Plant-breeding and diagnostic laboratories screen DNA markers in hundreds of samples a day. They need a bench-top vertical gel electrophoresis cell that runs two polyacrylamide gels at once. Each gel must take a full 96-well plate plus at least two size markers, loaded with an ordinary multichannel pipette whose tips stand 9 mm apart.

Gels are cast elsewhere and carried to the cell between their plates. A run lasts up to two hours, on the bench or in a 4 °C cold room, in buffer of pH 8 to 9. Tap water at up to 20 °C and 0.3 bar is at hand, through hose of 7 mm bore. The user's floating DC supply has a pair of 4 mm sockets, 19 mm deep and 19.05 mm apart. Everything is washed in water and mild detergent. The plates that hold the gel are also wiped with ethanol. Nothing is autoclaved. Users must see the dye front and any leak.

| Target | Value |
|---|---|
| Volume | 1,000 a year |
| Factory cost | at most €400 |
| Lanes | at least 98 a gel, matched to 9 mm tips |
| Run below the wells | at least 70 mm |
| Gel thickness | 0.9 to 1.1 mm |
| Buffer in all | at most 1,200 ml |
| Supply | 300 V, 60 W |
| Gel temperature at 60 W | at most 60 °C |
| Bench space | at most 460 × 170 mm, 185 mm high without the free leads |
| Dry mass | at most 4 kg |
| Hand forces in use | at most 50 N |
| Rough handling | 100 N on any grip |
| Safety | opening the cell cuts the power before the upper buffer can be reached; otherwise IEC 61010-1 |

The designer's answer:

## Fitting 98 lanes to a pipette

Tips at 9 mm must meet every second, third or fourth well. At 4.5 mm pitch, 98 lanes take 441 mm, and the 460 mm bench limit leaves no room for side seals and cell ends. At 2.25 mm a well is barely wider than a tip. I choose 3 mm and 102 wells, each 2 mm wide.

One long gel for both plates would need 196 × 3 = 588 mm, so the two gels stand back to back. Each has glass 340 × 100 × 4 mm, with 12 mm spacers that leave 316 mm of gel. The wells end 78 mm above the glass's foot.

## One upper bath between two gels

A core carries the upper trough, and the two glass sandwiches complete its sides. Buffer flows over a 12 mm notch in each inner plate, while the taller outer plate holds it in. Two separate troughs would need two cathodes.

The trough takes 420 ml and the tray 600 ml. The tray's buffer is 15 mm deep, so the glass dips in by 5 mm. The core's floor stands 4 mm above that level, and the anode's gas escapes at the ends.

## Sixty watts in little buffer

| Choice | Option | Result |
|---|---|---|
| Cooling | buffer alone | even 1.2 l warms by 60 / (1.2 × 4,186) = 0.012 K/s, or 43 K an hour before losses |
| | water jacket behind the gels | chosen |
| Clamping | screws | force depends on the user, against glass |
| | spring clamps | chosen; the spring sets the force |
| Body | moulded tray, core and lid | three large clear moulds for 1,000 cells a year |
| | glass sheet | 1.50 l × 2.5 + 1.3 kg of gel plates = 5.1 kg, too heavy |
| | cemented acrylic sheet | chosen |

The jacket fills the core below the trough. Water enters low, runs under a shelf, turns through a 34 mm gap at its free end and leaves above it. At 0.3 bar the 5 mm floors, spanning 52 mm, are stressed most: 0.75 × 0.03 × 52² / 5² = 2.4 MPa, under the 5 MPa or more that acrylic bears for long.

Acrylic conducts poorly. Each panel passes 0.19 × 0.0137 / 0.006 = 0.43 W/K, so 30 K drives only 13 W through it. The rest must leave by the outer glass and the baths. I estimate gels at 51 to 54 °C, still to be tested.

## Sealing on glass without cracking it

A U of silicone sponge, 4 × 4 mm, sits in a groove 2.7 mm deep round each panel's notch. It stands 1.3 mm proud, and the glass lands on the panel at 32 % squeeze. At 25 kPa it pushes back with 371 × 4 × 0.025 = 37 N. Two clamps of about 34 N each hold it.

Between the clamps the two plates bow by about 5 × 33 × 330³ / (384 × 70,000 × 1,002) = 0.22 mm. That leaves 27 % squeeze at mid-length.

Each clamp is two polypropylene jaws on a 3 mm pin, closed by a C of spring strip. Pinching its wings opens it by 16°. It grips over the spacers, so the force runs through solid glass.

## Getting current in, and cutting it off

The cathode crosses the trough's rim in a notch 1 mm deep. A hole through the wall would be one more seal. The anode drops outside the trough in a PTFE sleeve. Both are 0.3 mm platinum, laced through five-legged carriers over 288 mm, or 91 % of the gel's width.

Power enters only through the lid. Its sockets drop over two upright 4 mm pins. After 7.5 mm of straight lift the pin tips have left the metal, while the lid's skirts still reach 11.5 mm below the top of the glass. Tabs on the core enter the lid 3 mm before the sockets reach the pins, so the pins do not have to guide it.

## What each piece is made of

Cost and volume point the same way: cut the large pieces from sheet, and mould only smaller ones.

| Pieces | Material | Process | What it asks of the shape |
|---|---|---|---|
| Tray, core, covers, carriers, lid, skirts | acrylic | routed, cemented | 5 and 6 mm sheet, round inside corners |
| Plate rests, core guides | acrylic | laser cut | plain through cuts |
| Hose nipples | acrylic | turned | a spigot for cement |
| Gel plates, spacers | soda-lime glass | cut, edges ground | radii in the notch |
| Gaskets | silicone sponge | die cut | one flat outline |
| Combs | polycarbonate | moulded | draft, no undercuts |
| Clamp jaws | polypropylene | moulded | even walls, draft |
| Lid guides | flame-retardant ABS | moulded | draft, a slide for the open head |
| Clamp springs | 301 spring steel | blanked, bent | generous radii |
| Contact springs | phosphor bronze | blanked, bent | generous radii |
| Terminal and plug pins | brass C260 | turned, nickel plated | a tip ductile enough to rivet |
| Socket contacts | brass C360 | turned, nickel plated | grooves that key the moulding |
| Pivot pins | stainless 304 | turned, knurled | end chamfers |
| Socket and plug bodies | PVC | moulded over the contacts | steel closes on the insert |
| Yoke | TPE | moulded | bores at 19.05 mm |
| Riser sleeve | PTFE | cut from tube | stock size |

The gel plates are glass because ethanol crazes acrylic. Feet, threaded inserts, washers, platinum wire and lead cable are bought.

## Building it from the tray up

1. Cement walls, rests and guides to the base, then the long covers between the walls, and add the feet.
2. Rivet the contact springs to their pins and press the inserts into one lid guide. Cement the core in a square jig, then its end covers, carriers, nipples and lid guides.
3. Lace the wires, sleeve the anode's riser and clamp each wire end between washers under its pin. Press in the gaskets.
4. Pin the clamps together over their springs.
5. Solder the leads, mould their ends, and fit skirts and sockets to the lid and plugs to the yoke.
6. Stand the core in the tray, then add the sandwiches, clamps and lid. Test for leaks, polarity and insulation.

## Does it meet the brief?

| Target | Verdict |
|---|---|
| Lanes | met: 102 at 3 mm, 98 needed |
| Run | met: 78 mm, 70 needed |
| Gel thickness | 1.05 mm nominal with a 0.05 mm glue line; only 0.05 mm is left up to the limit, so tolerances for spacer and glue must be set and the spread tested |
| Buffer | met: 1,020 of 1,200 ml; not shown to last two hours: 0.2 × 7,200 / 96,485 = 15 mmol of base enters the trough's 420 ml, to be set against the buffer's strength |
| Supply | plugs met: 4 mm, 19 mm long, at 19.05 mm; insulation at 300 V to be tested |
| Gel temperature | to be tested; estimate 51 to 54 °C |
| Bench space | met without hoses: 415 × 152 × 165.5 of 460 × 170 × 185 mm; not shown with them: they have 66 mm past the nipples to turn in, and their bend must be checked |
| Dry mass | met: acrylic 1.8, glass 1.3, the rest about 0.3, so 3.4 of 4 kg |
| Hand forces | to be tested; estimates are 22 to 37 N to pinch a clamp and 17 N to lift the lid; pushing 7 mm hose onto the 8 mm nipples must be measured too |
| 100 N on grips | to be tested on clamps, yoke, cemented joints and the terminals under a tipped lid. The combs' ears are 6 mm thick: pushed sideways, 100 × 18 / (10 × 6² / 6) = 30 MPa, where 2 mm would give 270 MPa. The 5 mm bar behind them: 100 × 20.5 / (11 × 5² / 6) = 45 MPa; tab: 100 × 16.5 / 88 = 19 MPa; lid end: 100 × 27.5 / 377 = 7 MPa; all within their plastics' strength, about 60 (comb), 40 (tab) and 70 MPa (lid) |
| Power cut | met only for a straight lift, with the circuit open at 7.5 mm; missed if just the far end is raised: 3° opens 328 × tan 3° = 17 mm there with the contacts still closed. The cathode's pin and socket must move to the far end, clear of a turned lid's sockets, so that lifting either end breaks the circuit; the socket there must float lengthwise, as the core's ends scatter |
| IEC 61010-1 | missed: covers keep fingers from the tray's buffer, but the lid can tip with its contacts closed, its 4 mm vents leave no margin against the 4 mm test pin and must be narrower, the plugs' bare pins can be touched live when half drawn and need sliding sleeves, and the tests are still to be done |
| Cost | not costed; sheet construction and small moulds serve it, but 1.2 g of platinum, seven moulds and the cementing must be priced against €400 before release |

An open tray would leave 24 mm beside the glass, where a finger could touch live buffer. Fixed covers therefore close its mouth to within 4 mm of the glass, with room for a sandwich to pass but none for a finger beside it. Four small ones on the core close the corners at its ends. The tray must be filled before the sandwiches go in. Above the covers, the outer glass still stands in the open air that helps to cool it. Without cooling water I expect the cell to be good for only about 30 W. The glass stands on the tray, so clamps and sandwiches must come off before the core is lifted. Ethanol must stay off everything but the glass, and the spacers' glue must be chosen to bear it. The wetted materials suit mild detergent and pH 8 to 9, at 4 °C too. Clear glass and acrylic show the dye front and leaks.

The lid is the main weakness: when only its far end is raised, safety rests on the floating supply. Before the cathode's terminal can move, I have to work out how a socket floats in the lid and still keeps fingers out, how the wire reaches the far end, and how the terminal stays dry beside the hoses. The model that follows doesn't have this change, the narrower vents or the plugs' sleeves, which must all be made before release.

design.py (build123d, millimetres) builds the pieces and their assembly, and ends with product, the parts list, where each made piece names the folder of its shop programs. Its other words: bodies: what moves as one, the first standing still; joins: how the copies of a body hold; joints: a tree, each at 0 in the pose drawn; after: joints that move first; holds_by: the pair that keeps a setting, or hand, or load; loose: taken away before the rest moves; flexible: thin and springy; stops: copies that meet at the end of a range; springs: their two ends; order: each copy with the way it comes from, and how far; show: about six seconds of the product at work; bends: pressed aside as the other moves; in_place: wound, tied or threaded where it sits; yearly: how many are made in a year; spec: the ratings, loads, sizes and flows of such a product; harnesses: wires and cables with their ends, holds and runs, cut to length; fills: oil, gas, sand, potting or vacuum in a vessel, not drawn. Part 1 of 2:

FILE: design.py
"""Wide vertical electrophoresis cell for two gels: tray, water-cooled core, glass sandwiches, spring clamps, lid and leads."""
from math import radians, tan

from build123d import *


SHEET, THICK = 5, 6  # cast acrylic
DRAFT = 0.6
SHUT_OFF = 4  # the lean of edges where a mould's halves close on each other
CORNER = (Align.CENTER, Align.MIN)
STANDING = (Align.CENTER, Align.CENTER, Align.MIN)
HANGING = (Align.CENTER, Align.CENTER, Align.MAX)
SIDES = (-1, 1)

# Tray
FOOT_D, FOOT_TIP, FOOT_H, FOOT_X, FOOT_Y = 12, 10, 2, 168, 66
BASE_L, BASE_W = 366, 152
TRAY_L, TRAY_W, TRAY_H = 354, 140, 32
FLOOR_Z = FOOT_H + THICK
REST_H, REST_LIP, REST_SEAT, REST_GAP = 10, 6, 10.5, 1.5  # the gap takes panels up to 7 thick
HORN_H, HORN_TIP, HORN_LEAD, HORN_PLAY = 26, 3.5, 6.5, 0.5
COVER_W, END_COVER, COVER_Z = 20, 12, FLOOR_Z + TRAY_H - SHEET  # under the clamps; no gap over 4 is left for a finger

# Core
PLATE_L, CORE_H, CORE_W, TROUGH_L = 340, 111, 52, 304
TOP_Z = FLOOR_Z + CORE_H
FACE_Y = CORE_W / 2 + THICK
END_X = TROUGH_L / 2 + THICK
NOTCH_H, NOTCH_R = 15, 6
ARCH_L, ARCH_H, ARCH_R = 296, 12, 5
CORE_FLOOR_Z, SHELF_Z, TROUGH_Z = 27, 58, 82  # the lower floor is 4 above the tray's buffer, so that the anode's gas leaves by both ends
SHELF_L = 270
GASKET_X, GASKET_DROP, GASKET_R = 164, 27.5, 14
GASKET_W, GASKET_T, GROOVE_W, GROOVE_H = 4, 4, 3.6, 2.7  # 25 kPa sponge, squeezed by 32 % at the clamps and 27 % midway
PORTS_Z = (47, 77)  # cooling water enters under the shelf, turns round its free end and leaves over it
NIPPLE_D, NIPPLE_BORE, NIPPLE_L, SPIGOT_D, NECK_D, NECK_L, NIPPLE_TIP = 8, 4, 34, 7, 6.6, 8, 5  # for hose of 7 mm bore

# Sandwich
GLASS_T, GLASS_H, GLASS_NOTCH = 4, 100, 12
GLASS_Z = FLOOR_Z + REST_H
SPACER_T, SPACER_W, GLUE_T = 1, 12, 0.05
GEL_T = SPACER_T + GLUE_T
GEL_L = PLATE_L - 2 * SPACER_W
SPACER_X = (PLATE_L - SPACER_W) / 2
WELLS, WELL_PITCH, WELL_W, WELL_H = 102, 3, 2, 8  # every third well meets a pipette tip at 9 mm
COMB_L, COMB_T, COMB_BAR, COMB_GRIP, COMB_NECK = 308, 1, 11, 4, 2
EAR_X, EAR_T, EAR_L = 110, 6, 22

# Clamp: x runs from the pivot to the wings, y up the glass, z out of the middle plane
CLAMP_X, CLAMP_Z, CLAMP_H = 176, 71.5, 60
STACK = THICK + 2 * GLASS_T + GEL_T
CLAMP_Y, GRIP = (CORE_W + STACK) / 2, STACK / 2
NOSE_X, THROAT_X, BACK_X, BACK_ARCH, BACK_Z = -17, -5.5, 9.2, 3, -12.35
JAW_Z, JAW_T, CLAMP_WALL, FACET_H, FACET_T = 13, 3, 2.4, 7.5, 1.5
NOSE_LEAD = 1.6
WING_H, WING_X = 44, -10
WING_WALL, KNEE_L, KNEE_H = 3, 6, 2.2
WING_TOP = [(WING_X - 1, 17.6), (12, 19), (18, 21.2)]
WING_UNDER = [(WING_X - 1, 13.95), (12.6, 15.44), (18, 18.3)]
WINDOWS, WINDOW_PITCH, WINDOW_W, WINDOW_L, SEAT_Z = 4, 10, 8, 4.5, 11.5
PIVOT_D, PIVOT_CHAMFER, ARM_W, ARM_T, PINCH = 3, 0.3, 7, 3.4, 16
ARM_REACH, LUG_X, LUG_H = 8.5, 4.6, 4  # off the cell the arms meet the lugs 10 degrees further shut, with the spring still tight
SPRING_T, SPRING_W, SPRING_R, SPRING_BACK, SPRING_FREE = 0.5, 37, 4, 3.7, 8.5  # 34 N at the jaw
FINGER_X, FINGER_L, FINGER_W = -12.1, 6.3, 7
CLAW_R, CLAW_ANGLE, CLAW_L = 2, 40, 0.6

# Lid guide: x across the cell, y up, z out from the core's end
POST_W, POST_Z, POST_T, GUIDE_WALL = 26, 22, 13, 2.1
GUIDE_R = 1  # in the inside corners
HEAD_W, HEAD_Z, HEAD_T, KERB_Z, CHEEK_T, SHOULDER_Z = 39.2, 102.5, 24, 109.5, 5, TOP_Z - 0.5
SUMP_W, SUMP_Z, BOSS_D, DRAIN_D, DRAIN_AT, BARRIER_T = 31, 98.5, 8, 3.5, 17, 2.4
DECK_Z = HEAD_Z + GUIDE_WALL
TAB_W, TAB_TOP_W, TAB_Z, TAB_T, TAB_TOP_T, TAB_LEAD = 33, 29, 138, 4, 2, 2.5
TAB_X = END_X + HEAD_T - TAB_T / 2

# Lid
LID_L, LID_W, LID_ARCH, LID_R = 415, 110, 9, 12
VENT_L, VENT_W, VENT_PITCH = 260, 4, 15
TAB_SLOT_L, TAB_SLOT_R, TAB_SLOT_W, FAR_SLOT_W = 34.4, 1.6, 5, 8  # the far slot takes up the scatter of the core's ends
FUNNEL_W, FUNNEL_R = 12, 5.5  # under each slot
SKIRT_L, SKIRT_H, SKIRT_R = 304, 20, 12

# Contacts: 4 mm banana
POLE_X, POLE_Y, PLUG_PITCH = 166.5, 11, 19.05
BANANA_D, BANANA_L = 4, 19
COLLAR_D, ROOT_D, WAIST_D, CROWN_Z, RIVET_D, RIVET_HEAD = 3.9, 3, 2.4, 18.45, 0.9, 2
LEAF_T, LEAF_W, LEAF_R = 0.25, 1.5, 0.5
LEAF = [(1.5, CROWN_Z + LEAF_T / 2), (1.93, 14), ((ROOT_D + LEAF_T) / 2, 7.8)]  # the leaf's middle; a 4 mm bore presses its crest in by 0.2, with 3.8 N
STEM = [(COLLAR_D / 2, 6), (ROOT_D / 2, 6.75), (ROOT_D / 2, 8.2), (WAIST_D / 2, CROWN_Z - 0.2), (WAIST_D / 2 - 0.2, CROWN_Z), (RIVET_D / 2, CROWN_Z)]
BANANA = [*STEM, (RIVET_D / 2, CROWN_Z + LEAF_T), (RIVET_HEAD / 2, CROWN_Z + LEAF_T), (RIVET_HEAD / 2, BANANA_L)]
HEX_AF, HEX_Z, HEX_H, STUD_D, STUD_L, RELIEF_D, RELIEF_L = 5.5, 2.5, 2.5, 3, 5.5, 2.3, 1.5
CONTACT_D, CONTACT_L, CONTACT_BORE, CUP_D, CUP_L = 6, 28, 19, 1.6, 4
PILOT_D, PILOT_L = 3.8, CONTACT_BORE + 0.6
MOUTH_D, MOUTH_L, THROAT_D, CONTACT_Z = 9.5, 4, 5, 8.5  # a test finger stays 4 from the contact through air and 6 along the plastic
SHANK_D, SHANK_L, KEY_AT, KEY_W, KEY_DEPTH = 4.5, 24, 4, 2, 0.5
SOCKET_THREAD, SOCKET_PITCH = 12, 1.25
SOCKET_W, SOCKET_H, SOCKET_COLLAR, SOCKET_TAIL = 14, 14, 2, 25.5
PLUG_D, PLUG_L, PLUG_TAIL, PLUG_COLLAR_D, PLUG_COLLAR_L = 8, 57, 22, 10, 4
YOKE_D, YOKE_L = 13, 19
YOKE_MOUTH, YOKE_BORE, YOKE_LAND, BARB_D, BARB_L = 8, 7.7, 3, 8.6, 2
LEAD_D = 3.2
PLUGS_AT, PLUGS_TURN = (-253, -208, YOKE_D / 2), -10

# Electrodes
WIRE_D, WIRE_R, HOOK = 0.3, 1.7, 1.8
CARRIER_L, CARRIER_H, SPINE_H, LEG_W, LEG_R = 300, 16, 5, 12, 4
LACE_D, LACE_AT, LACE_PITCH, LACES = 3, 12, 72, 5
SLEEVE_D, SLEEVE_BORE, SLEEVE_L, RISER_X, RISER_Y, WIRE_NOTCH = 1.5, 0.5, 87, 161.5, 5, 1
WASHER_D, WASHER_T, INSERT_D, INSERT_L = 7, 0.5, 4, 4
INSERT_Z = DECK_Z + 0.1  # it stands proud, so that no plastic lies in the clamped stack
WIRE_Z = INSERT_Z + WASHER_T + WIRE_D / 2
WASHERS_Z = (INSERT_Z, WIRE_Z + WIRE_D / 2)
WAVE_Z = WASHERS_Z[1] + WASHER_T
PIN_Z = WAVE_Z + WASHER_T - HEX_Z
MOUTH_Z = PIN_Z + 3  # the tabs are 3 deep in the lid before the sockets reach the pins
CATHODE_Z, ANODE_Z = TROUGH_Z + SHEET + LACE_AT, CORE_FLOOR_Z - LACE_AT
SLEEVE_Z = (ANODE_Z + WIRE_Z - SLEEVE_L) / 2


def plate(length, width, thickness):
    """A plain rectangle of sheet that stands on one edge at y = 0."""
    with BuildPart() as part:
        with BuildSketch():
            Rectangle(length, width, align=CORNER)
        extrude(amount=thickness)
    return part.part


def make_base():
    return plate(BASE_L, BASE_W, THICK)


def make_long_wall():
    return plate(TRAY_L, TRAY_H, SHEET)


def make_short_wall():
    return plate(TRAY_W - 2 * SHEET, TRAY_H, SHEET)


def make_tray_cover():
    """Lies between the tray's walls and keeps fingers from the buffer beside the glass."""
    return plate(TRAY_L - 2 * SHEET, COVER_W, SHEET)


def make_foot():
    with BuildPart() as foot:
        Cone(FOOT_TIP / 2, FOOT_D / 2, FOOT_H, align=HANGING)
    return foot.part


def mirrored(half):
    """An outline that is symmetric about x = 0, from its right half."""
    return half + [(-x, y) for x, y in reversed(half)]


def make_plate_rest():
    """Butts on the tray's wall and carries the glass; its lip catches the bottom edge until it is clamped."""
    length = TRAY_W / 2 - SHEET - FACE_Y - REST_GAP
    with BuildPart() as rest:
        with BuildSketch():
            Polygon((0, 0), (length, 0), (length, REST_H + REST_LIP), (REST_SEAT + 3, REST_H + REST_LIP), (REST_SEAT, REST_H), (0, REST_H), align=None)
        extrude(amount=THICK)
    return rest.part


def make_core_guide():
    """Two horns that enter between the core's panels, and centre it before its legs are down at the rests."""
    side = CORE_W / 2 - HORN_PLAY
    tip = side - HORN_LEAD
    with BuildPart() as guide:
        with BuildSketch():
            Polygon(*mirrored([(side, 0), (side, REST_H + 1), (tip, HORN_H), (tip - HORN_TIP, HORN_H), (tip - HORN_TIP, REST_H)]), align=None)
        extrude(amount=THICK)
    return guide.part


def u_strip(width):
    """The gasket's run round the notch, from the panel's top edge at y = 0."""
    with BuildSketch() as strip:
        for side, mode in ((1, Mode.ADD), (-1, Mode.SUBTRACT)):
            RectangleRounded(2 * GASKET_X + side * width, 2 * GASKET_DROP + side * width, GASKET_R + side * width / 2, mode=mode)
        split(bisect_by=Plane.XZ)
    return strip.sketch


def make_core_panel():
    with BuildPart() as panel:
        with BuildSketch():
            Rectangle(PLATE_L, CORE_H, align=CORNER)
            RectangleRounded(ARCH_L, 2 * ARCH_H, ARCH_R, mode=Mode.SUBTRACT)
            with Locations((0, CORE_H)):
                RectangleRounded(TROUGH_L, 2 * NOTCH_H, NOTCH_R, mode=Mode.SUBTRACT)
        extrude(amount=THICK)
        with BuildSketch(Plane((0, CORE_H, THICK))):
            add(u_strip(GROOVE_W))
        extrude(amount=-GROOVE_H, mode=Mode.SUBTRACT)
    return panel.part


def make_gasket():
    with BuildPart() as gasket:
        with BuildSketch():
            add(u_strip(GASKET_W))
        extrude(amount=GASKET_T)
    return gasket.part


def make_core_end():
    """The far end, with the seats of the two hose nipples."""
    with BuildPart() as end:
        add(plate(CORE_W, TOP_Z - CORE_FLOOR_Z, THICK))
        with Locations(*[(0, z - CORE_FLOOR_Z, THICK) for z in PORTS_Z]):
            Hole(SPIGOT_D / 2 + 0.05)
    return end.part


def make_terminal_end():
    with BuildPart() as end:
        add(plate(CORE_W, TOP_Z - CORE_FLOOR_Z, THICK))
        with Locations((-RISER_Y, TOP_Z - CORE_FLOOR_Z - WIRE_NOTCH + NOTCH_R, THICK)):
            Hole(NOTCH_R)
    return end.part


def make_hose_nipple():
    crest = NIPPLE_L - NIPPLE_TIP
    with BuildPart() as nipple:
        add(turned([(SPIGOT_D / 2, 0), (SPIGOT_D / 2, THICK), (NIPPLE_D / 2, THICK), (NIPPLE_D / 2, crest - NECK_L), (NECK_D / 2, crest - NECK_L),
                    (NECK_D / 2, crest), (NIPPLE_D / 2, crest), (NECK_D / 2, NIPPLE_L)]))
        Hole(NIPPLE_BORE / 2)
    return nipple.part


def make_core_floor():
    return plate(TROUGH_L, CORE_W, SHEET)


def make_shelf():
    return plate(SHELF_L, CORE_W, SHEET)


def make_end_cover():
    """Closes the corner between a core panel and a lid guide's post."""
    return plate(END_COVER, END_COVER, SHEET)


def make_wire_carrier():
    """A spine with five legs, between which the wire lies open to both gels."""
    with BuildPart() as carrier:
        with BuildSketch():
            Rectangle(CARRIER_L, CARRIER_H, align=CORNER)
            with Locations((0, CARRIER_H)), GridLocations(LACE_PITCH, 0, LACES - 1, 1):
                RectangleRounded(LACE_PITCH - LEG_W, 2 * (CARRIER_H - SPINE_H), LEG_R, mode=Mode.SUBTRACT)
            with Locations((0, LACE_AT)), GridLocations(LACE_PITCH, 0, LACES, 1):
                Circle(LACE_D / 2, mode=Mode.SUBTRACT)
        extrude(amount=SHEET / 2, both=True)
    return carrier.part


def laced(first, z):
    """In and out through the carrier's legs, and bent over behind the last."""
    y = first * (SHEET + WIRE_D) / 2
    points = [(LACE_PITCH * ((LACES - 1) / 2 - i), side * y * (-1) ** i, z) for i in range(LACES) for side in (1, -1)]
    return points + [(points[-1][0] - 5, points[-1][1], z)]


def hooked(side):
    """Three quarters of a turn round the terminal's stud, and on to the start of the upright run."""
    inner, outer = POLE_Y - HOOK, POLE_Y + HOOK
    loop = [(POLE_X - HOOK, POLE_Y - 1), (POLE_X - HOOK, outer), (POLE_X + HOOK, outer), (POLE_X + HOOK, inner), (RISER_X, inner), (RISER_X, RISER_Y)]
    return [(x, side * y, WIRE_Z) for x, y in loop]


RIM_Z, DROP_X = TOP_Z - WIRE_NOTCH + WIRE_D / 2, TROUGH_L / 2 - 2
CATHODE = hooked(-1) + [(RISER_X, -RISER_Y, RIM_Z), (DROP_X, -RISER_Y, RIM_Z), (DROP_X, -RISER_Y, CATHODE_Z)] + laced(-1, CATHODE_Z)
ANODE = hooked(1) + [(RISER_X, RISER_Y, ANODE_Z)] + laced(1, ANODE_Z)


def electrode(points):
    with BuildPart() as wire:
        with BuildLine() as path:
            FilletPolyline(points, radius=WIRE_R)
        with BuildSketch(Plane(points[0], z_dir=(0, 1, 0))):
            Circle(WIRE_D / 2)
        sweep(path=path.wire())
    return wire.part


def make_cathode():
    return electrode(CATHODE)


def make_anode():
    return electrode(ANODE)


def tube(outside, bore, length):
    with BuildPart() as part:
        Cylinder(outside / 2, length, align=STANDING)
        Hole(bore / 2)
    return part.part


def make_riser_sleeve():
    return tube(SLEEVE_D, SLEEVE_BORE, SLEEVE_L)


def guide_blank():
    outline = [(POST_W / 2, POST_Z), (POST_W / 2, SUMP_Z), (SUMP_W / 2, SUMP_Z), (SUMP_W / 2, HEAD_Z), (HEAD_W / 2, HEAD_Z), (HEAD_W / 2, SHOULDER_Z),
               (TAB_W / 2, SHOULDER_Z), (TAB_W / 2, TOP_Z + SHEET), (TAB_TOP_W / 2, TAB_Z - 3), (TAB_TOP_W / 2 - TAB_LEAD, TAB_Z)]
    with BuildPart() as blank:
        with BuildSketch() as face:
            Polygon(*mirrored(outline), align=None)
            fillet(face.vertices().group_by(Axis.Y)[1].sort_by(Axis.X)[1:3], GUIDE_R)
        extrude(amount=HEAD_T, taper=DRAFT)
        split(bisect_by=Plane.ZX.offset(POST_Z).rotated((-SHUT_OFF, 0, 0)))  # the post's open foot leans
    return blank.part


def post_hollow():
    """The channel in the post, open toward the core and at the foot."""
    with BuildPart() as hollow:
        with BuildSketch():
            Polygon(*mirrored([(POST_W / 2 - GUIDE_WALL, POST_Z - 2 * GUIDE_R), (POST_W / 2 - GUIDE_WALL, SUMP_Z)]), align=None)
        extrude(amount=POST_T - GUIDE_WALL, taper=DRAFT)
        fillet(hollow.edges().filter_by_position(Axis.Z, GUIDE_R, POST_T), GUIDE_R)
    return hollow.part


def guide_well():
    """The room in the guide's head, open upward: a sump with two drains, the bosses for the inserts, and the riser's hole."""
    pole, cheek, top = POLE_X - END_X, HEAD_T - TAB_T - CHEEK_T, TAB_Z + 30
    tab, tip = HEAD_T - TAB_T - 0.2, HEAD_T - (TAB_T + TAB_TOP_T) / 2
    sump = Plane((0, SUMP_Z + GUIDE_WALL, 0), x_dir=(-1, 0, 0), z_dir=(0, 1, 0))
    deck = sump.offset(HEAD_Z - SUMP_Z)
    with BuildPart() as well:
        for floor, width, height, inset in ((sump, SUMP_W, HEAD_Z - SUMP_Z, 0.1), (deck, HEAD_W, top - DECK_Z, 0)):
            with BuildSketch(floor):
                with Locations((0, GUIDE_WALL + inset)):
                    RectangleRounded(width - 2 * GUIDE_WALL, tab - GUIDE_WALL - 2 * inset, 1, align=CORNER)
            extrude(amount=height, taper=-DRAFT)
        with BuildSketch(deck):
            with Locations((0, pole)), GridLocations(2 * POLE_Y, 0, 2, 1):
                Circle(BOSS_D / 2)
        extrude(amount=SUMP_Z - HEAD_Z, taper=-DRAFT, mode=Mode.SUBTRACT)
        with BuildSketch(Plane.ZY):
            Polygon((0, KERB_Z), (cheek, KERB_Z), (cheek + 0.3, TOP_Z + SHEET), (HEAD_T - TAB_T, TOP_Z + SHEET), (tip, TAB_Z), (tip + 0.5, top), (0, top), align=None)
        extrude(amount=HEAD_W, both=True)
        for places, diameter, depth in (([(side * POLE_Y, pole) for side in SIDES], INSERT_D, INSERT_L + 0.5),
                                        ([(side * RISER_Y, DRAIN_AT) for side in SIDES], DRAIN_D, DECK_Z - SUMP_Z + 0.5),
                                        ([(-RISER_Y, RISER_X - END_X)], SLEEVE_D - 0.1, DECK_Z - SUMP_Z + 0.5)):
            with BuildSketch(deck):
                with Locations(*places):
                    Circle(diameter / 2)
            extrude(amount=-depth)
    return well.part


def make_lid_guide():
    """A hollow post over the anode's riser or the hose nipples, an open head for the terminals, and the tab that leads the lid.
    A barrier parts the poles and props the tab; the head's back wall stops the sockets before a tipped lid bends the pins."""
    slope, tab = tan(radians(DRAFT)), HEAD_T - TAB_T
    with BuildPart() as guide:
        add(guide_blank())
        with BuildSketch(Plane.ZY) as side:
            Polygon((POST_T, POST_Z), (HEAD_T, POST_Z), (HEAD_T, SUMP_Z + HEAD_T * slope), (POST_T, SUMP_Z + POST_T * slope), align=None)
            fillet(side.vertices().sort_by_distance((POST_T, SUMP_Z, 0))[0], GUIDE_R)
            Polygon((HEAD_T, TOP_Z + SHEET), (HEAD_T, TAB_Z), (HEAD_T - (TAB_T - TAB_TOP_T) / 2, TAB_Z), align=None)
        extrude(amount=HEAD_W, both=True, mode=Mode.SUBTRACT)
        with BuildSketch(*[Plane.ZY.offset(start) for start in (SUMP_W / 2, -HEAD_W)]):  # leads a clamp under the head
            Polygon((tab, HEAD_Z), (HEAD_T, HEAD_Z), (HEAD_T, HEAD_Z + 3), align=None)
        extrude(amount=HEAD_W - SUMP_W / 2, mode=Mode.SUBTRACT)
        add(post_hollow(), mode=Mode.SUBTRACT)
        with Locations(*[(0, z, POST_T) for z in PORTS_Z]):
            Hole(NIPPLE_D / 2 + 0.25, POST_T / 2)
        add(guide_well(), mode=Mode.SUBTRACT)
        with BuildSketch(Plane.XY):
            low, top = SUMP_Z + 1, BARRIER_T / 2 - (SHOULDER_Z - SUMP_Z) * slope
            Polygon(*mirrored([(BARRIER_T / 2, low), (top, SHOULDER_Z)]), align=None)
        extrude(amount=tab + 1)
    return guide.part


def make_flat_plate():
    return plate(PLATE_L, GLASS_H, GLASS_T)


def make_notched_plate():
    with BuildPart() as glass:
        with BuildSketch():
            Rectangle(PLATE_L, GLASS_H, align=CORNER)
            with Locations((0, GLASS_H)):
                RectangleRounded(GEL_L, 2 * GLASS_NOTCH, GLASS_T, mode=Mode.SUBTRACT)
        extrude(amount=GLASS_T)
    return glass.part


def make_spacer():
    return plate(SPACER_W, GLASS_H, SPACER_T)


def comb_blade():
    """The teeth hang from a neck under y = 0, where the bar begins."""
    with BuildSketch() as blade:
        with Locations((0, -COMB_NECK)):
            Rectangle(COMB_L, COMB_NECK + COMB_BAR, align=CORNER)
        with Locations((0, -COMB_NECK - WELL_H)), GridLocations(WELL_PITCH, 0, WELLS, 1):
            Rectangle(WELL_W, WELL_H, align=CORNER)
    return blade.sketch


def make_comb():
    """Its bar lies on the edge of the notch, and so sets the depth of the wells; two ears over the trough lift it."""
    with BuildPart() as comb:
        extrude(comb_blade(), COMB_T)
        with BuildSketch():
            Rectangle(COMB_L - 8, COMB_BAR, align=CORNER)  # ends within the notch of the core's panel
        extrude(amount=-COMB_GRIP, taper=2)
        with BuildSketch():
            with Locations((0, COMB_BAR / 2)), GridLocations(2 * EAR_X, 0, 2, 1):
                Rectangle(EAR_T, COMB_BAR - 1)
        extrude(amount=-EAR_L, taper=DRAFT)
    return comb.part


def below(line):
    """The room under a line of the wing's side view, within the wing's drafted plan."""
    with BuildPart() as room:
        with BuildSketch(Plane.XY.offset(JAW_Z)):
            with Locations((WING_X, 0)):
                Rectangle(line[-1][0] - WING_X, WING_H, align=(Align.MIN, Align.CENTER))
        extrude(amount=10, taper=SHUT_OFF)
        with BuildSketch(Plane.XZ):
            Polygon((line[0][0], 0), (line[-1][0], 0), *reversed(line), align=None)
        extrude(amount=WING_H, both=True, mode=Mode.INTERSECT)
    return room.part


def finger_seats():
    """The recesses in the jaw's face in which the spring's fingers lie, each with a slot for the finger's claw."""
    front, inner, lean = WING_X - WINDOW_L, JAW_Z - JAW_T, (JAW_Z - SEAT_Z) * tan(radians(SHUT_OFF))
    with BuildPart() as seats:
        with BuildSketch(*[Plane.XZ.offset(WINDOW_PITCH * (i - (WINDOWS - 1) / 2)) for i in range(WINDOWS)]):
            Polygon((front, inner), (FINGER_X, inner), (FINGER_X, SEAT_Z), (WING_X - lean, SEAT_Z), (WING_X, JAW_Z), (front, JAW_Z), align=None)
        extrude(amount=WINDOW_W / 2, both=True)
    return seats.part


def wing_hollow(reach):
    """The room under the wing as far back as reach, with the windows in the wing's root."""
    with BuildPart() as hollow:
        with BuildSketch(Plane.XY.offset(GRIP)):
            Polygon(*[(x, side * (WING_H / 2 - WING_WALL)) for x, side in ((WING_X + CLAMP_WALL, -1), (reach, -1), (reach, 1), (WING_X + CLAMP_WALL, 1))], align=None)
        extrude(amount=10, taper=1)
        with BuildSketch(Plane.XY.offset(GRIP)):
            with Locations((WING_X + CLAMP_WALL - 0.25, 0)), GridLocations(0, WINDOW_PITCH, 1, WINDOWS):
                Rectangle(2 * CLAMP_WALL, WINDOW_W)
        extrude(amount=10, taper=1)
        with BuildSketch(Plane.XZ):
            Polygon((WING_X - 1, 0), (WING_UNDER[-1][0], 0), *reversed(WING_UNDER), align=None)
        extrude(amount=WING_H, both=True, mode=Mode.INTERSECT)
    return hollow.part


def clamp_outline(inset, radius):
    """The clamp's face, with its arched back."""
    nose, back, half = NOSE_X + inset, BACK_X - inset, CLAMP_H / 2 - inset
    with BuildSketch() as outline:
        with BuildLine():
            Polyline((back, half), (nose, half), (nose, -half), (back, -half))
            ThreePointArc((back, -half), (back + BACK_ARCH, 0), (back, half))
        make_face()
        fillet(outline.vertices(), radius)
    return outline.sketch


def jaw_facets():
    """The room over the facets along the top and the bottom of a jaw's face."""
    half = CLAMP_H / 2
    with BuildPart() as facets:
        with BuildSketch(Plane.YZ):
            Polygon((half - FACET_H, JAW_Z), (half, JAW_Z - FACET_T), (CLAMP_H, JAW_Z - FACET_T), (CLAMP_H, JAW_Z), align=None)
            mirror(about=Plane.YZ)
        extrude(amount=CLAMP_H, both=True)
    return facets.part


def make_clamp_body():
    """The outer jaw with its wing, the arched back, two cheeks for the pivot, and the lugs that stop the lever."""
    with BuildPart() as body:
        with BuildSketch(Plane.XY.offset(JAW_Z)):
            add(clamp_outline(0, 2))
        extrude(amount=BACK_Z - JAW_Z, taper=DRAFT)
        with BuildSketch(Plane.XY.offset(-JAW_Z)):
            add(clamp_outline(CLAMP_WALL, 0.5))
        extrude(amount=2 * JAW_Z - JAW_T, taper=DRAFT, mode=Mode.SUBTRACT)
        with BuildSketch(Plane.XZ):
            Polygon((NOSE_X, -JAW_Z), (THROAT_X + 4, -JAW_Z), (THROAT_X + 0.2, -5), (THROAT_X, GRIP), (NOSE_X + NOSE_LEAD, GRIP), (NOSE_X, GRIP + NOSE_LEAD), align=None)
        extrude(amount=CLAMP_H, both=True, mode=Mode.SUBTRACT)
        with BuildSketch(Plane.XY.offset(JAW_Z - JAW_T)):
            with Locations((LUG_X, 0)), GridLocations(0, CLAMP_H - 2 * CLAMP_WALL - ARM_T, 1, 2):
                Rectangle(BACK_X - LUG_X - 1, ARM_T + 1, align=(Align.MIN, Align.CENTER))
        extrude(amount=-LUG_H, taper=DRAFT)
        add(below(WING_TOP))
        with BuildSketch(Plane.XY.offset(JAW_Z)):
            Rectangle(CLAMP_H, CLAMP_H)
            add(clamp_outline(0, 2), mode=Mode.SUBTRACT)
        add(extrude(amount=10, mode=Mode.PRIVATE) & below(WING_UNDER), mode=Mode.SUBTRACT)
        add(wing_hollow(BACK_X - 1), mode=Mode.SUBTRACT)
        add([finger_seats(), jaw_facets()], mode=Mode.SUBTRACT)
        Cylinder(PIVOT_D / 2 - 0.04, CLAMP_H, rotation=(90, 0, 0), mode=Mode.SUBTRACT)
    return body.part


def make_clamp_lever():
    """The inner jaw with its wing, and two arms that turn between the body's cheeks; a knee ties each arm to the jaw's rim."""
    inner, half, shoulder = JAW_Z - JAW_T, CLAMP_H / 2 - CLAMP_WALL - 0.45, THROAT_X - 0.8
    with BuildPart() as lever:
        with BuildSketch(Plane.XY.offset(JAW_Z)):
            add(clamp_outline(0, 2))
        extrude(amount=GRIP - JAW_Z, taper=DRAFT)
        with BuildSketch(Plane.XY.offset(GRIP)):
            add(clamp_outline(CLAMP_WALL, 0.5))
        extrude(amount=inner - GRIP, taper=DRAFT, mode=Mode.SUBTRACT)
        with BuildSketch(Plane.XY.offset(GRIP)):
            with Locations((shoulder, 0)):
                Rectangle(CLAMP_H, CLAMP_H, align=(Align.MIN, Align.CENTER))
        extrude(amount=JAW_Z - GRIP, mode=Mode.SUBTRACT)
        with BuildSketch(Plane.XZ):
            Polygon((NOSE_X, GRIP), (NOSE_X + NOSE_LEAD, GRIP), (NOSE_X, GRIP + NOSE_LEAD), align=None)
        extrude(amount=CLAMP_H, both=True, mode=Mode.SUBTRACT)
        with BuildSketch(Plane.XY.offset(inner)):
            Polygon((shoulder, -half), (ARM_W / 2, -half), (ARM_W / 2, half), (shoulder, half), align=None)
        extrude(amount=JAW_T)
        with BuildSketch(Plane.XY.offset(inner)):
            Polygon((0, half - ARM_T), (0, half), (shoulder, half), (shoulder, half + 1), (shoulder - KNEE_L, half + 1), (shoulder - 1, half - ARM_T), align=None)
            mirror(about=Plane.XZ)
        extrude(amount=-KNEE_H, taper=DRAFT)
        with BuildPart():
            with BuildSketch(Plane.XY.offset(inner)):
                with GridLocations(0, 2 * half - ARM_T, 1, 2):
                    Rectangle(ARM_W, ARM_T)
            arms = extrude(amount=-inner - ARM_REACH, taper=DRAFT)
            fillet(arms.edges().filter_by(Axis.Y).group_by(Axis.Z)[0], 1)
        add(below(WING_TOP))
        with BuildSketch(Plane.XZ):
            Polygon((ARM_W / 2, JAW_Z), (CLAMP_H, JAW_Z), (CLAMP_H, 2 * JAW_Z), (ARM_W + 5, 2 * JAW_Z), align=None)
        add(extrude(amount=WING_H, both=True, mode=Mode.PRIVATE) & below(WING_UNDER), mode=Mode.SUBTRACT)
        add(wing_hollow(BACK_X), mode=Mode.SUBTRACT)
        add([finger_seats(), jaw_facets()], mode=Mode.SUBTRACT)
        Cylinder(PIVOT_D / 2 + 0.1, CLAMP_H, rotation=(90, 0, 0), mode=Mode.SUBTRACT)
    return lever.part


def make_clamp_spring():
    """A C of strip behind the pivot, whose fingers reach through the wings' roots, hook into the jaws and press them together."""
    half = SPRING_T / 2
    with BuildPart() as spring:
        with BuildSketch(Plane.XZ):
            with BuildLine():
                back = Line((SPRING_BACK - half, SPRING_R - SEAT_Z), (SPRING_BACK - half, SEAT_Z - SPRING_R))
                for side, start in zip(SIDES, (back @ 0, back @ 1)):
                    corner = JernArc(start, (0, side), SPRING_R + half, side * 90)
                    leg = Line(corner @ 1, (FINGER_X, side * (SEAT_Z + half)))
                    claw = JernArc(leg @ 1, leg % 1, CLAW_R + half, side * CLAW_ANGLE)
                    PolarLine(claw @ 1, CLAW_L, direction=claw % 1)
            trace(line_width=SPRING_T)
        extrude(amount=SPRING_W / 2, both=True)
        with BuildSketch():
            with Locations((FINGER_X, 0)), GridLocations(0, WINDOW_PITCH, 1, WINDOWS - 1):
                SlotOverall(2 * FINGER_L, WINDOW_PITCH - FINGER_W)
        extrude(amount=JAW_Z, both=True, mode=Mode.SUBTRACT)
    return spring.part


def make_lid():
    end = LID_L / 2 - LID_ARCH
    with BuildPart() as lid:
        with BuildSketch() as outline:
            with BuildLine():
                for side in SIDES:
                    Line((-end, side * LID_W / 2), (end, side * LID_W / 2))
                    ThreePointArc((side * end, -LID_W / 2), (side * LID_L / 2, 0), (side * end, LID_W / 2))
            make_face()
            fillet(outline.vertices(), LID_R)
            with GridLocations(0, VENT_PITCH, 1, 3):
                SlotOverall(VENT_L, VENT_W, mode=Mode.SUBTRACT)
            for x, width in ((TAB_X, TAB_SLOT_W), (-TAB_X, FAR_SLOT_W)):
                with Locations((x, 0)):
                    RectangleRounded(width, TAB_SLOT_L, TAB_SLOT_R, mode=Mode.SUBTRACT)
            with Locations((POLE_X, -POLE_Y), (POLE_X, POLE_Y)):
                Circle(SOCKET_THREAD / 2, mode=Mode.SUBTRACT)
        extrude(amount=SHEET)
        with BuildSketch():
            with GridLocations(2 * TAB_X, 0, 2, 1):
                RectangleRounded(FUNNEL_W, TAB_SLOT_L, FUNNEL_R)
        extrude(amount=SHEET, taper=45, mode=Mode.SUBTRACT)
    return lid.part


def make_lid_skirt():
    with BuildPart() as skirt:
        with BuildSketch() as outline:
            Rectangle(SKIRT_L, SKIRT_H, align=CORNER)
            fillet(outline.vertices().group_by(Axis.Y)[0], SKIRT_R)
        extrude(amount=SHEET)
    return skirt.part


def turned(profile):
    """A solid about z, from its outline as (radius, z)."""
    with BuildPart() as part:
        with BuildSketch(Plane.XZ):
            Polygon((0, profile[0][1]), *profile, (0, profile[-1][1]), align=None)
        revolve(axis=Axis.Z)
    return part.part


def keyed(diameter, start):
    """The outline of a groove that locks a contact in its moulding."""
    r = diameter / 2
    return [(r, start), (r - KEY_DEPTH, start), (r - KEY_DEPTH, start + KEY_W), (r, start + KEY_W)]


def make_contact_spring():
    """Four bowed leaves that hang from the pin's riveted tip and rest on its root."""
    with BuildPart() as spring:
        for plane in (Plane.XZ, Plane.YZ):
            with BuildSketch(plane):
                with BuildLine():
                    FilletPolyline(mirrored(LEAF[::-1]), radius=LEAF_R + LEAF_T / 2)
                trace(line_width=LEAF_T)
            extrude(amount=LEAF_W / 2, both=True)
        with Locations((0, 0, BANANA_L)):
            Hole(RIVET_D / 2 + 0.05)
    return spring.part


def make_terminal_pin(banana=BANANA):
    stud, tip = STUD_D / 2, HEX_Z - STUD_L
    with BuildPart() as pin:
        add(turned([(stud - 0.4, tip), (stud, tip + 0.4), (stud, HEX_Z - RELIEF_L), (RELIEF_D / 2, HEX_Z - RELIEF_L), (RELIEF_D / 2, HEX_Z), (COLLAR_D / 2, HEX_Z), *banana]))
        with BuildSketch(Plane.XY.offset(HEX_Z)):
            RegularPolygon(HEX_AF / 2, 6, major_radius=False)
        extrude(amount=HEX_H)
    return pin.part


def make_plug_pin(banana=BANANA):
    with BuildPart() as pin:
        add(turned([(SHANK_D / 2, -SHANK_L), *keyed(SHANK_D, KEY_AT - SHANK_L), (SHANK_D / 2, 0), (COLLAR_D / 2, 0), *banana]))
        with Locations((0, 0, -SHANK_L)):
            Cylinder(CUP_D / 2, CUP_L, align=STANDING, mode=Mode.SUBTRACT)
    return pin.part


def make_socket_contact():
    with BuildPart() as contact:
        add(turned([(CONTACT_D / 2, 0), *keyed(CONTACT_D, CONTACT_L - KEY_AT - KEY_W), (CONTACT_D / 2, CONTACT_L)]))
        add(turned([(BANANA_D / 2 + 0.5, 0), (BANANA_D / 2, 0.5), (BANANA_D / 2, CONTACT_BORE), (PILOT_D / 2, CONTACT_BORE), (PILOT_D / 2, PILOT_L)]), mode=Mode.SUBTRACT)
        with Locations((0, 0, CONTACT_L - CUP_L)):
            Cylinder(CUP_D / 2, CUP_L, align=STANDING, mode=Mode.SUBTRACT)
    return contact.part


def relief(start, length, root, tip):
    """The outline of a tapered strain relief with three grooves."""
    def r(z):
        return (root + (tip - root) * z / length) / 2
    grooves = [length - back for back in (16, 12, 8)]
    ribs = [(r(z + dz) - sunk, start + z + dz) for z in grooves for dz, sunk in ((0, 0), (0.2, 0.8), (1.2, 0.8), (1.4, 0))]
    return [(root / 2, start), *ribs, (tip / 2, start + length)]


SOCKET_SEAT = TOP_Z + SHEET - MOUTH_Z
SOCKET_L = SOCKET_SEAT + SOCKET_H + SOCKET_COLLAR + SOCKET_TAIL


def socket_insert():
    """What stands in the mould: the contact with the end of its lead."""
    return Pos(0, 0, CONTACT_Z) * turned([(CONTACT_D / 2, 0), *keyed(CONTACT_D, CONTACT_L - KEY_AT - KEY_W), (CONTACT_D / 2, CONTACT_L), (LEAD_D / 2, CONTACT_L), (LEAD_D / 2, SOCKET_L - CONTACT_Z)])


def socket_mouth():
    """A cone that finds the pin, and a throat that no finger enters."""
    return turned([(MOUTH_D / 2, 0), (THROAT_D / 2 + 0.05, MOUTH_L), (THROAT_D / 2, CONTACT_Z)])


def make_socket_body():
    """A threaded shroud that covers the terminal, a square grip on the lid, and a strain relief."""
    collar = SOCKET_SEAT + SOCKET_H + SOCKET_COLLAR
    with BuildPart() as body:
        add(turned([(SOCKET_THREAD / 2 - 0.6, 0), (SOCKET_THREAD / 2, 0.8), (SOCKET_THREAD / 2, SOCKET_SEAT + 1), (SOCKET_W / 2 - 0.5, SOCKET_SEAT + 1), (SOCKET_W / 2 - 0.5, collar), *relief(collar, SOCKET_TAIL, 10.5, 7)]))
        with BuildSketch(Plane.XY.offset(SOCKET_SEAT)) as grip:
            half = SOCKET_W / 2
            Polygon((half, 0), (half - 0.15, half), (0.15 - half, half), (-half, 0), (0.15 - half, -half), (half - 0.15, -half), align=None)
            fillet([corner for corner in grip.vertices() if abs(corner.Y) > 1], 2.5)
        extrude(amount=SOCKET_H)
        add([socket_mouth(), socket_insert()], mode=Mode.SUBTRACT)
    return body.part


def plug_insert():
    """What stands in the mould: the pin's shank with the end of its lead."""
    return turned([(SHANK_D / 2, 0), *keyed(SHANK_D, SHANK_L - KEY_AT - KEY_W), (SHANK_D / 2, SHANK_L), (LEAD_D / 2, SHANK_L), (LEAD_D / 2, PLUG_L + PLUG_TAIL)])


def make_plug_body():
    """The yoke sits between a barb and the collar, so that it can both push and pull the plug."""
    barb = PLUG_L - YOKE_L - 0.3
    with BuildPart() as body:
        add(turned([(PLUG_D / 2 - 0.6, 0), (PLUG_D / 2, 4), (PLUG_D / 2, barb - BARB_L), (BARB_D / 2, barb), (PLUG_D / 2, barb), (PLUG_D / 2, PLUG_L), (PLUG_COLLAR_D / 2, PLUG_L),
                    *relief(PLUG_L + PLUG_COLLAR_L, PLUG_TAIL - PLUG_COLLAR_L, PLUG_COLLAR_D, 7)]))
        add(plug_insert(), mode=Mode.SUBTRACT)
    return body.part


def make_yoke():
    """Holds the plugs at the 19.05 mm of a supply's paired 4 mm sockets."""
    with BuildPart() as yoke:
        with BuildSketch():
            Rectangle(PLUG_PITCH, 3)
        extrude(amount=YOKE_L, taper=1)
        with GridLocations(PLUG_PITCH, 0, 2, 1):
            Cone(YOKE_D / 2, YOKE_D / 2 - 0.35, YOKE_L, align=STANDING)
            Cone(YOKE_MOUTH / 2, YOKE_BORE / 2, YOKE_L - YOKE_LAND, align=STANDING, mode=Mode.SUBTRACT)
            Hole(YOKE_BORE / 2)
    return yoke.part


def make_insert():
    with BuildPart() as insert:
        Cylinder(INSERT_D / 2, INSERT_L, align=HANGING)
        Hole(STUD_D / 2)
    return insert.part


def make_washer():
    return tube(WASHER_D, STUD_D + 0.2, WASHER_T)


def make_pivot_pin():
    """Its upper end is knurled, and so stays in the body's cheek."""
    return turned([(PIVOT_D / 2 - PIVOT_CHAMFER, 0), (PIVOT_D / 2, PIVOT_CHAMFER), (PIVOT_D / 2, CLAMP_H - PIVOT_CHAMFER), (PIVOT_D / 2 - PIVOT_CHAMFER, CLAMP_H)])


def facing(y, z, x=0):
    """Upright, with the piece's z toward the front."""
    return Location((x, -y, z), (90, 0, 0))


def endways(x, z, y=0):
    """Upright, with the piece's z toward the right."""
    return Plane((x, y, z), x_dir=(0, 1, 0), z_dir=(1, 0, 0)).location

HALVES = (Rot(0, 0, 0), Rot(0, 0, 180))
CLAMP_SIGNS = ((1, -1), (-1, -1), (-1, 1), (1, 1))
CLAMPS = [Plane((sx * CLAMP_X, sy * CLAMP_Y, CLAMP_Z), x_dir=(sx, 0, 0), z_dir=(0, sy, 0)).location for sx, sy in CLAMP_SIGNS]
POLES = [Pos(POLE_X, side * POLE_Y, 0) for side in SIDES]  # black, red
SOCKETS = [pole * Pos(0, 0, MOUTH_Z) for pole in POLES]
PLUG_PAIR = Pos(PLUGS_AT) * Rot(0, 0, PLUGS_TURN) * Rot(-90, 0, 0)
PLUGS = [PLUG_PAIR * Pos(-side * PLUG_PITCH / 2, 0, 0) for side in SIDES]  # black, red
BANANAS = [pole * Pos(0, 0, PIN_Z) for pole in POLES] + [plug * Rot(180, 0, 0) for plug in PLUGS]
GEL_Y = FACE_Y + GLASS_T
COMB_Z = GLASS_Z + GLASS_H - GLASS_NOTCH

if __name__ == "__main__":
    assembly = Compound(children=[
        Pos(0, -BASE_W / 2, FOOT_H) * make_base(),  # Base-1
        *[place * Pos(0, 0, FOOT_H) * make_foot() for place in GridLocations(2 * FOOT_X, 2 * FOOT_Y, 2, 2)],  # Foot
        *[half * facing(TRAY_W / 2 - SHEET, FLOOR_Z) * make_long_wall() for half in HALVES],  # Long wall
        *[half * endways(TRAY_L / 2 - SHEET, FLOOR_Z) * make_short_wall() for half in HALVES],  # Short wall
        *[half * Pos(0, SHEET - TRAY_W / 2, COVER_Z) * make_tray_cover() for half in HALVES],  # Tray cover
        *[half * endways(side * SPACER_X - THICK / 2, FLOOR_Z, FACE_Y + REST_GAP) * make_plate_rest() for half in reversed(HALVES) for side in SIDES],  # Plate rest
        *[half * endways(TRAY_L / 2 - SHEET - THICK, FLOOR_Z) * make_core_guide() for half in HALVES],  # Core guide
        *[half * facing(CORE_W / 2, FLOOR_Z) * make_core_panel() for half in HALVES],  # Core panel
        *[half * facing(FACE_Y - GROOVE_H, TOP_Z) * make_gasket() for half in HALVES],  # Gasket
        HALVES[1] * endways(TROUGH_L / 2, CORE_FLOOR_Z) * make_core_end(),  # Core end-1
        endways(TROUGH_L / 2, CORE_FLOOR_Z) * make_terminal_end(),  # Terminal end-1
        *[Pos(0, -CORE_W / 2, z) * make_core_floor() for z in (CORE_FLOOR_Z, TROUGH_Z)],  # Core floor
        Pos((SHELF_L - TROUGH_L) / 2, -CORE_W / 2, SHELF_Z) * make_shelf(),  # Shelf-1
        *[half * Pos(END_X + END_COVER / 2, y, COVER_Z) * make_end_cover() for half in HALVES for y in (-CORE_W / 2, CORE_W / 2 - END_COVER)],  # End cover
        *[HALVES[1] * endways(TROUGH_L / 2, z) * make_hose_nipple() for z in PORTS_Z],  # Hose nipple
        *[Location((0, 0, z), (turn, 0, 0)) * make_wire_carrier() for z, turn in ((CORE_FLOOR_Z, -90), (TROUGH_Z + SHEET, 90))],  # Wire carrier
        *[half * endways(END_X, 0) * make_lid_guide() for half in HALVES],  # Lid guide
        *[pin * make_terminal_pin() for pin in BANANAS[:2]],  # Terminal pin
        *[pole * Pos(0, 0, INSERT_Z) * make_insert() for pole in POLES],  # Insert
        *[pole * Pos(0, 0, z) * make_washer() for z in WASHERS_Z for pole in POLES],  # Washer
        *[pole * Pos(0, 0, WAVE_Z) * make_washer() for pole in POLES],  # Wave washer
        make_cathode(),  # Cathode-1
        make_anode(),  # Anode-1
        Pos(RISER_X, RISER_Y, SLEEVE_Z) * make_riser_sleeve(),  # Riser sleeve-1
        *[half * facing(FACE_Y, GLASS_Z) * make_notched_plate() for half in HALVES],  # Notched plate
        *[half * facing(GEL_Y + GLUE_T, GLASS_Z, side * SPACER_X) * make_spacer() for half in HALVES for side in SIDES],  # Spacer
        *[half * facing(GEL_Y + GEL_T, GLASS_Z) * make_flat_plate() for half in HALVES],  # Flat plate
        *[half * facing(GEL_Y + (GEL_T - COMB_T) / 2, COMB_Z) * make_comb() for half in HALVES],  # Comb
        *[clamp * make_clamp_body() for clamp in CLAMPS],  # Clamp body
        *[clamp * Rot(180, 0, 0) * make_clamp_lever() for clamp in CLAMPS],  # Clamp lever
        *[clamp * make_clamp_spring() for clamp in CLAMPS],  # Clamp spring
        *[clamp * Rot(90, 0, 0) * Pos(0, 0, -CLAMP_H / 2) * make_pivot_pin() for clamp in CLAMPS],  # Pivot pin
        Pos(0, 0, TOP_Z) * make_lid(),  # Lid-1
        *[half * facing(LID_W / 2 - SHEET, TOP_Z - SKIRT_H) * make_lid_skirt() for half in HALVES],  # Lid skirt
        *[socket * Pos(0, 0, CONTACT_Z) * make_socket_contact() for socket in SOCKETS],  # Socket contact
        SOCKETS[0] * make_socket_body(),  # Black socket-1
        SOCKETS[1] * make_socket_body(),  # Red socket-1
        *[pin * make_plug_pin() for pin in BANANAS[2:]],  # Plug pin
        *[pin * make_contact_spring() for pin in BANANAS],  # Contact spring
        PLUGS[0] * make_plug_body(),  # Black plug-1
        PLUGS[1] * make_plug_body(),  # Red plug-1
        PLUG_PAIR * Pos(0, 0, PLUG_L) * Rot(180, 0, 0) * make_yoke(),  # Yoke-1
    ])


def made(name, material, finish, **more):
    return {name: {"folder": name.lower().replace(" ", "_"), "material": material, "finish": finish, **more}}


def copies(name, *numbers):
    return [f"{name}-{n}" for n in numbers]


def at(place, x=0, y=0, z=0):
    return [round(v, 3) for v in (place * Pos(x, y, z)).position]


def way(place, x=0, y=0, z=0):
    return [round(v, 4) for v in (place * Pos(x, y, z)).position - place.position]


def put(names, direction, travel):
    return {"put": names, "from": direction, "travel": travel}


UP, DOWN, RIGHT, LEFT, FRONT, BACK = [0, 0, 1], [0, 0, -1], [1, 0, 0], [-1, 0, 0], [0, -1, 0], [0, 1, 0]
TWO, FOUR, COLOURS = (1, 2), (1, 2, 3, 4), ("Black", "Red")
OUTWARD = {1: FRONT, 2: BACK}
SIDE_OF = {1: 1, 2: 1, 3: 2, 4: 2}  # the sandwich that a clamp or a spacer belongs to
LID_LIFT, COMB_LIFT, CLAMP_PULL, GLASS_LIFT, PART_BY, CORE_LIFT, HOOKING = 80, 25, 25, 30, 6, 40, 3.5
HAND = 100  # newtons
ACRYLIC = ("Base", "Long wall", "Short wall", "Tray cover", "End cover", "Plate rest", "Core guide", "Core panel", "Core end", "Terminal end", "Core floor", "Shelf", "Hose nipple", "Wire carrier", "Lid skirt")
SOCKET_SCREW = {"male": True, "d": SOCKET_THREAD, "pitch": SOCKET_PITCH, "from": [0, 0, 0], "to": [0, 0, SOCKET_SEAT]}
CONTACTS = [[f"Contact spring-{n}", f"Socket contact-{n}"] for n in TWO]
LEAD_WAYS = {
    "Black": [[163, -10, 192], [147, -6, 212], [114, 2, 220], [60, 15, 215], [0, 32, 197], [-70, 60, 150], [-135, 95, 75], [-195, 112, 15], [-262, 80, 2], [-270, 15, 2], [-238, -70, 2]],
    "Red": [[163, 18, 196], [143, 40, 211], [110, 66, 182], [82, 90, 122], [35, 105, 52], [-60, 122, 6], [-210, 130, 2], [-282, 70, 2], [-256, -60, 2]],
}
LEAD_L = 820


def lead(n, colour):
    """From the lid's socket to the supply's plug; both ends are soldered, then moulded over."""
    socket, plug = SOCKETS[n - 1], PLUGS[n - 1]
    return {"name": f"{colour} lead",
            "ends": {"lid": {"on": f"Socket contact-{n}", "by": "solder", "at": at(socket, z=CONTACT_Z + CONTACT_L), "out": UP},
                     "supply": {"on": f"Plug pin-{n}", "by": "solder", "at": at(plug, z=SHANK_L), "out": way(plug, z=1)}},
            "holds": {"socket": {"by": f"{colour} socket-1", "at": at(socket, z=SOCKET_L - 3), "along": UP},
                      "plug": {"by": f"{colour} plug-1", "at": at(plug, z=PLUG_L + PLUG_TAIL - 3), "along": way(plug, z=-1)}},
            "runs": [["lid", 18, "socket", LEAD_L, *LEAD_WAYS[colour], "plug", 51, "supply"]],
            "cables": [{"kind": f"1x0.75 {colour.lower()} test lead 1000 V", "d": LEAD_D, "from": "lid", "to": "supply", "cores": [["HV-" if n == 1 else "HV+", "1", "1", colour.lower(), 0.2]]}]}


def act(name, joint, start, end, grip, point, hold, by, curve):
    return {"act": name, "joint": joint, "from": start, "to": end, "grip": grip, "at": point, "hold": hold, "by": by, "curve": curve, "source": "worked"}


def unclamped(n):
    """What frees a sandwich: the lid is off, and so are its two clamps."""
    return {"lid": LID_LIFT, **{f"{joint} {m}": value for m in (2 * n - 1, 2 * n) for joint, value in (("pinch", PINCH), ("clamp", CLAMP_PULL))}}


def clamp_steps(n, clamp):
    """The spring's fingers hook into the body, the lever hooks under the other four, and the pin goes through."""
    return {"group": f"clamp {n}", "steps": [
        {"put": [f"Clamp body-{n}"]},
        {"put": [f"Clamp spring-{n}"], "path": [way(clamp, x=HOOKING), way(clamp, z=-40)]},
        {"put": [f"Clamp lever-{n}"], "path": [way(clamp, x=-HOOKING), way(clamp, z=-30)]},
        put([f"Pivot pin-{n}"], way(clamp, y=-1), CLAMP_H + 5)]}


def sandwich_steps(n):
    return {"group": f"sandwich {n}", "steps": [
        {"put": [f"Notched plate-{n}"]},
        put(copies("Spacer", 2 * n - 1, 2 * n), OUTWARD[n], 10),
        put([f"Flat plate-{n}"], OUTWARD[n], 10),
        put([f"Comb-{n}"], UP, COMB_LIFT)]}


product = {
    "name": "Wide dual vertical gel electrophoresis cell",
    "yearly": 1000,
    "pieces": {
        **{name: piece for each in ACRYLIC for name, piece in made(each, "acrylic", "clear").items()},
        "Foot": {"bought": f"FOOT {FOOT_D}x{FOOT_H}", "material": "rubber PU", "finish": "clear"},
        **made("Gasket", "foam", "dark grey rubber"),  # closed-cell silicone sponge
        **made("Lid guide", "ABS V0", "#a4a6a8 plastic"),
        **made("Terminal pin", "brass C260", "nickel", set=True),
        **made("Contact spring", "phosphor bronze", "nickel", flexible=True),
        "Washer": {"bought": "ISO7089 M3", "material": "stainless steel 316"},
        "Wave washer": {"bought": "DIN137 M3", "material": "stainless spring steel 301"},
        "Insert": {"bought": f"INSERT M{STUD_D}x{INSERT_L}", "material": "brass", "finish": "nickel"},
        "Cathode": {"bought": "platinum wire 0.3 x 380", "material": "platinum", "finish": "silver", "flexible": True},
        "Anode": {"bought": "platinum wire 0.3 x 440", "material": "platinum", "finish": "silver", "flexible": True},
        **made("Riser sleeve", "PTFE", "white plastic", flexible=True),
        **made("Notched plate", "soda-lime glass", "clear"),
        **made("Flat plate", "soda-lime glass", "clear"),
        **made("Spacer", "soda-lime glass", "clear"),
        **made("Comb", "PC", "clear"),
        **made("Clamp body", "PP", "#9a9c9e plastic"),
        **made("Clamp lever", "PP", "#9a9c9e plastic"),
        **made("Clamp spring", "stainless spring steel 301", "stainless steel", flexible=True),
        **made("Pivot pin", "stainless steel 304", "stainless steel"),
        **made("Socket contact", "brass C360", "nickel"),
        **made("Plug pin", "brass C260", "nickel", set=True),
        **made("Black socket", "PVC", "black plastic", folder="socket_body", threads=[SOCKET_SCREW]),
        **made("Red socket", "PVC", "#d0141e plastic", folder="socket_body", threads=[SOCKET_SCREW]),
        **made("Black plug", "PVC", "black plastic", folder="plug_body"),
        **made("Red plug", "PVC", "#d0141e plastic", folder="plug_body"),
        **made("Yoke", "TPE", "black plastic"),
        **made("Lid", "acrylic", "clear", threads=[{"male": False, "d": SOCKET_THREAD, "pitch": SOCKET_PITCH, "from": [POLE_X, side * POLE_Y, 0], "to": [POLE_X, side * POLE_Y, SHEET]} for side in SIDES]),
    },
    "bodies": {
        "tray": ["Base-1"],
        "core": [*[copy for name in ("Core panel", "Gasket", "Core floor", "Hose nipple", "Wire carrier", "Lid guide", "Terminal pin", "Contact spring", "Insert", "Wave washer") for copy in copies(name, *TWO)],
                 *copies("Washer", *FOUR), *copies("End cover", *FOUR), "Core end-1", "Terminal end-1", "Shelf-1", "Cathode-1", "Anode-1", "Riser sleeve-1"],
        "lid": ["Lid-1", *copies("Lid skirt", *TWO), *copies("Socket contact", *TWO), "Black socket-1", "Red socket-1"],
        **{f"sandwich {n}": [f"Notched plate-{n}", *copies("Spacer", 2 * n - 1, 2 * n)] for n in TWO},
        **{f"flat plate {n}": [f"Flat plate-{n}"] for n in TWO},
        **{f"comb {n}": [f"Comb-{n}"] for n in TWO},
        **{f"clamp {n}": [f"Clamp body-{n}", f"Pivot pin-{n}", f"Clamp spring-{n}"] for n in FOUR},
        **{f"lever {n}": [f"Clamp lever-{n}"] for n in FOUR},
    },
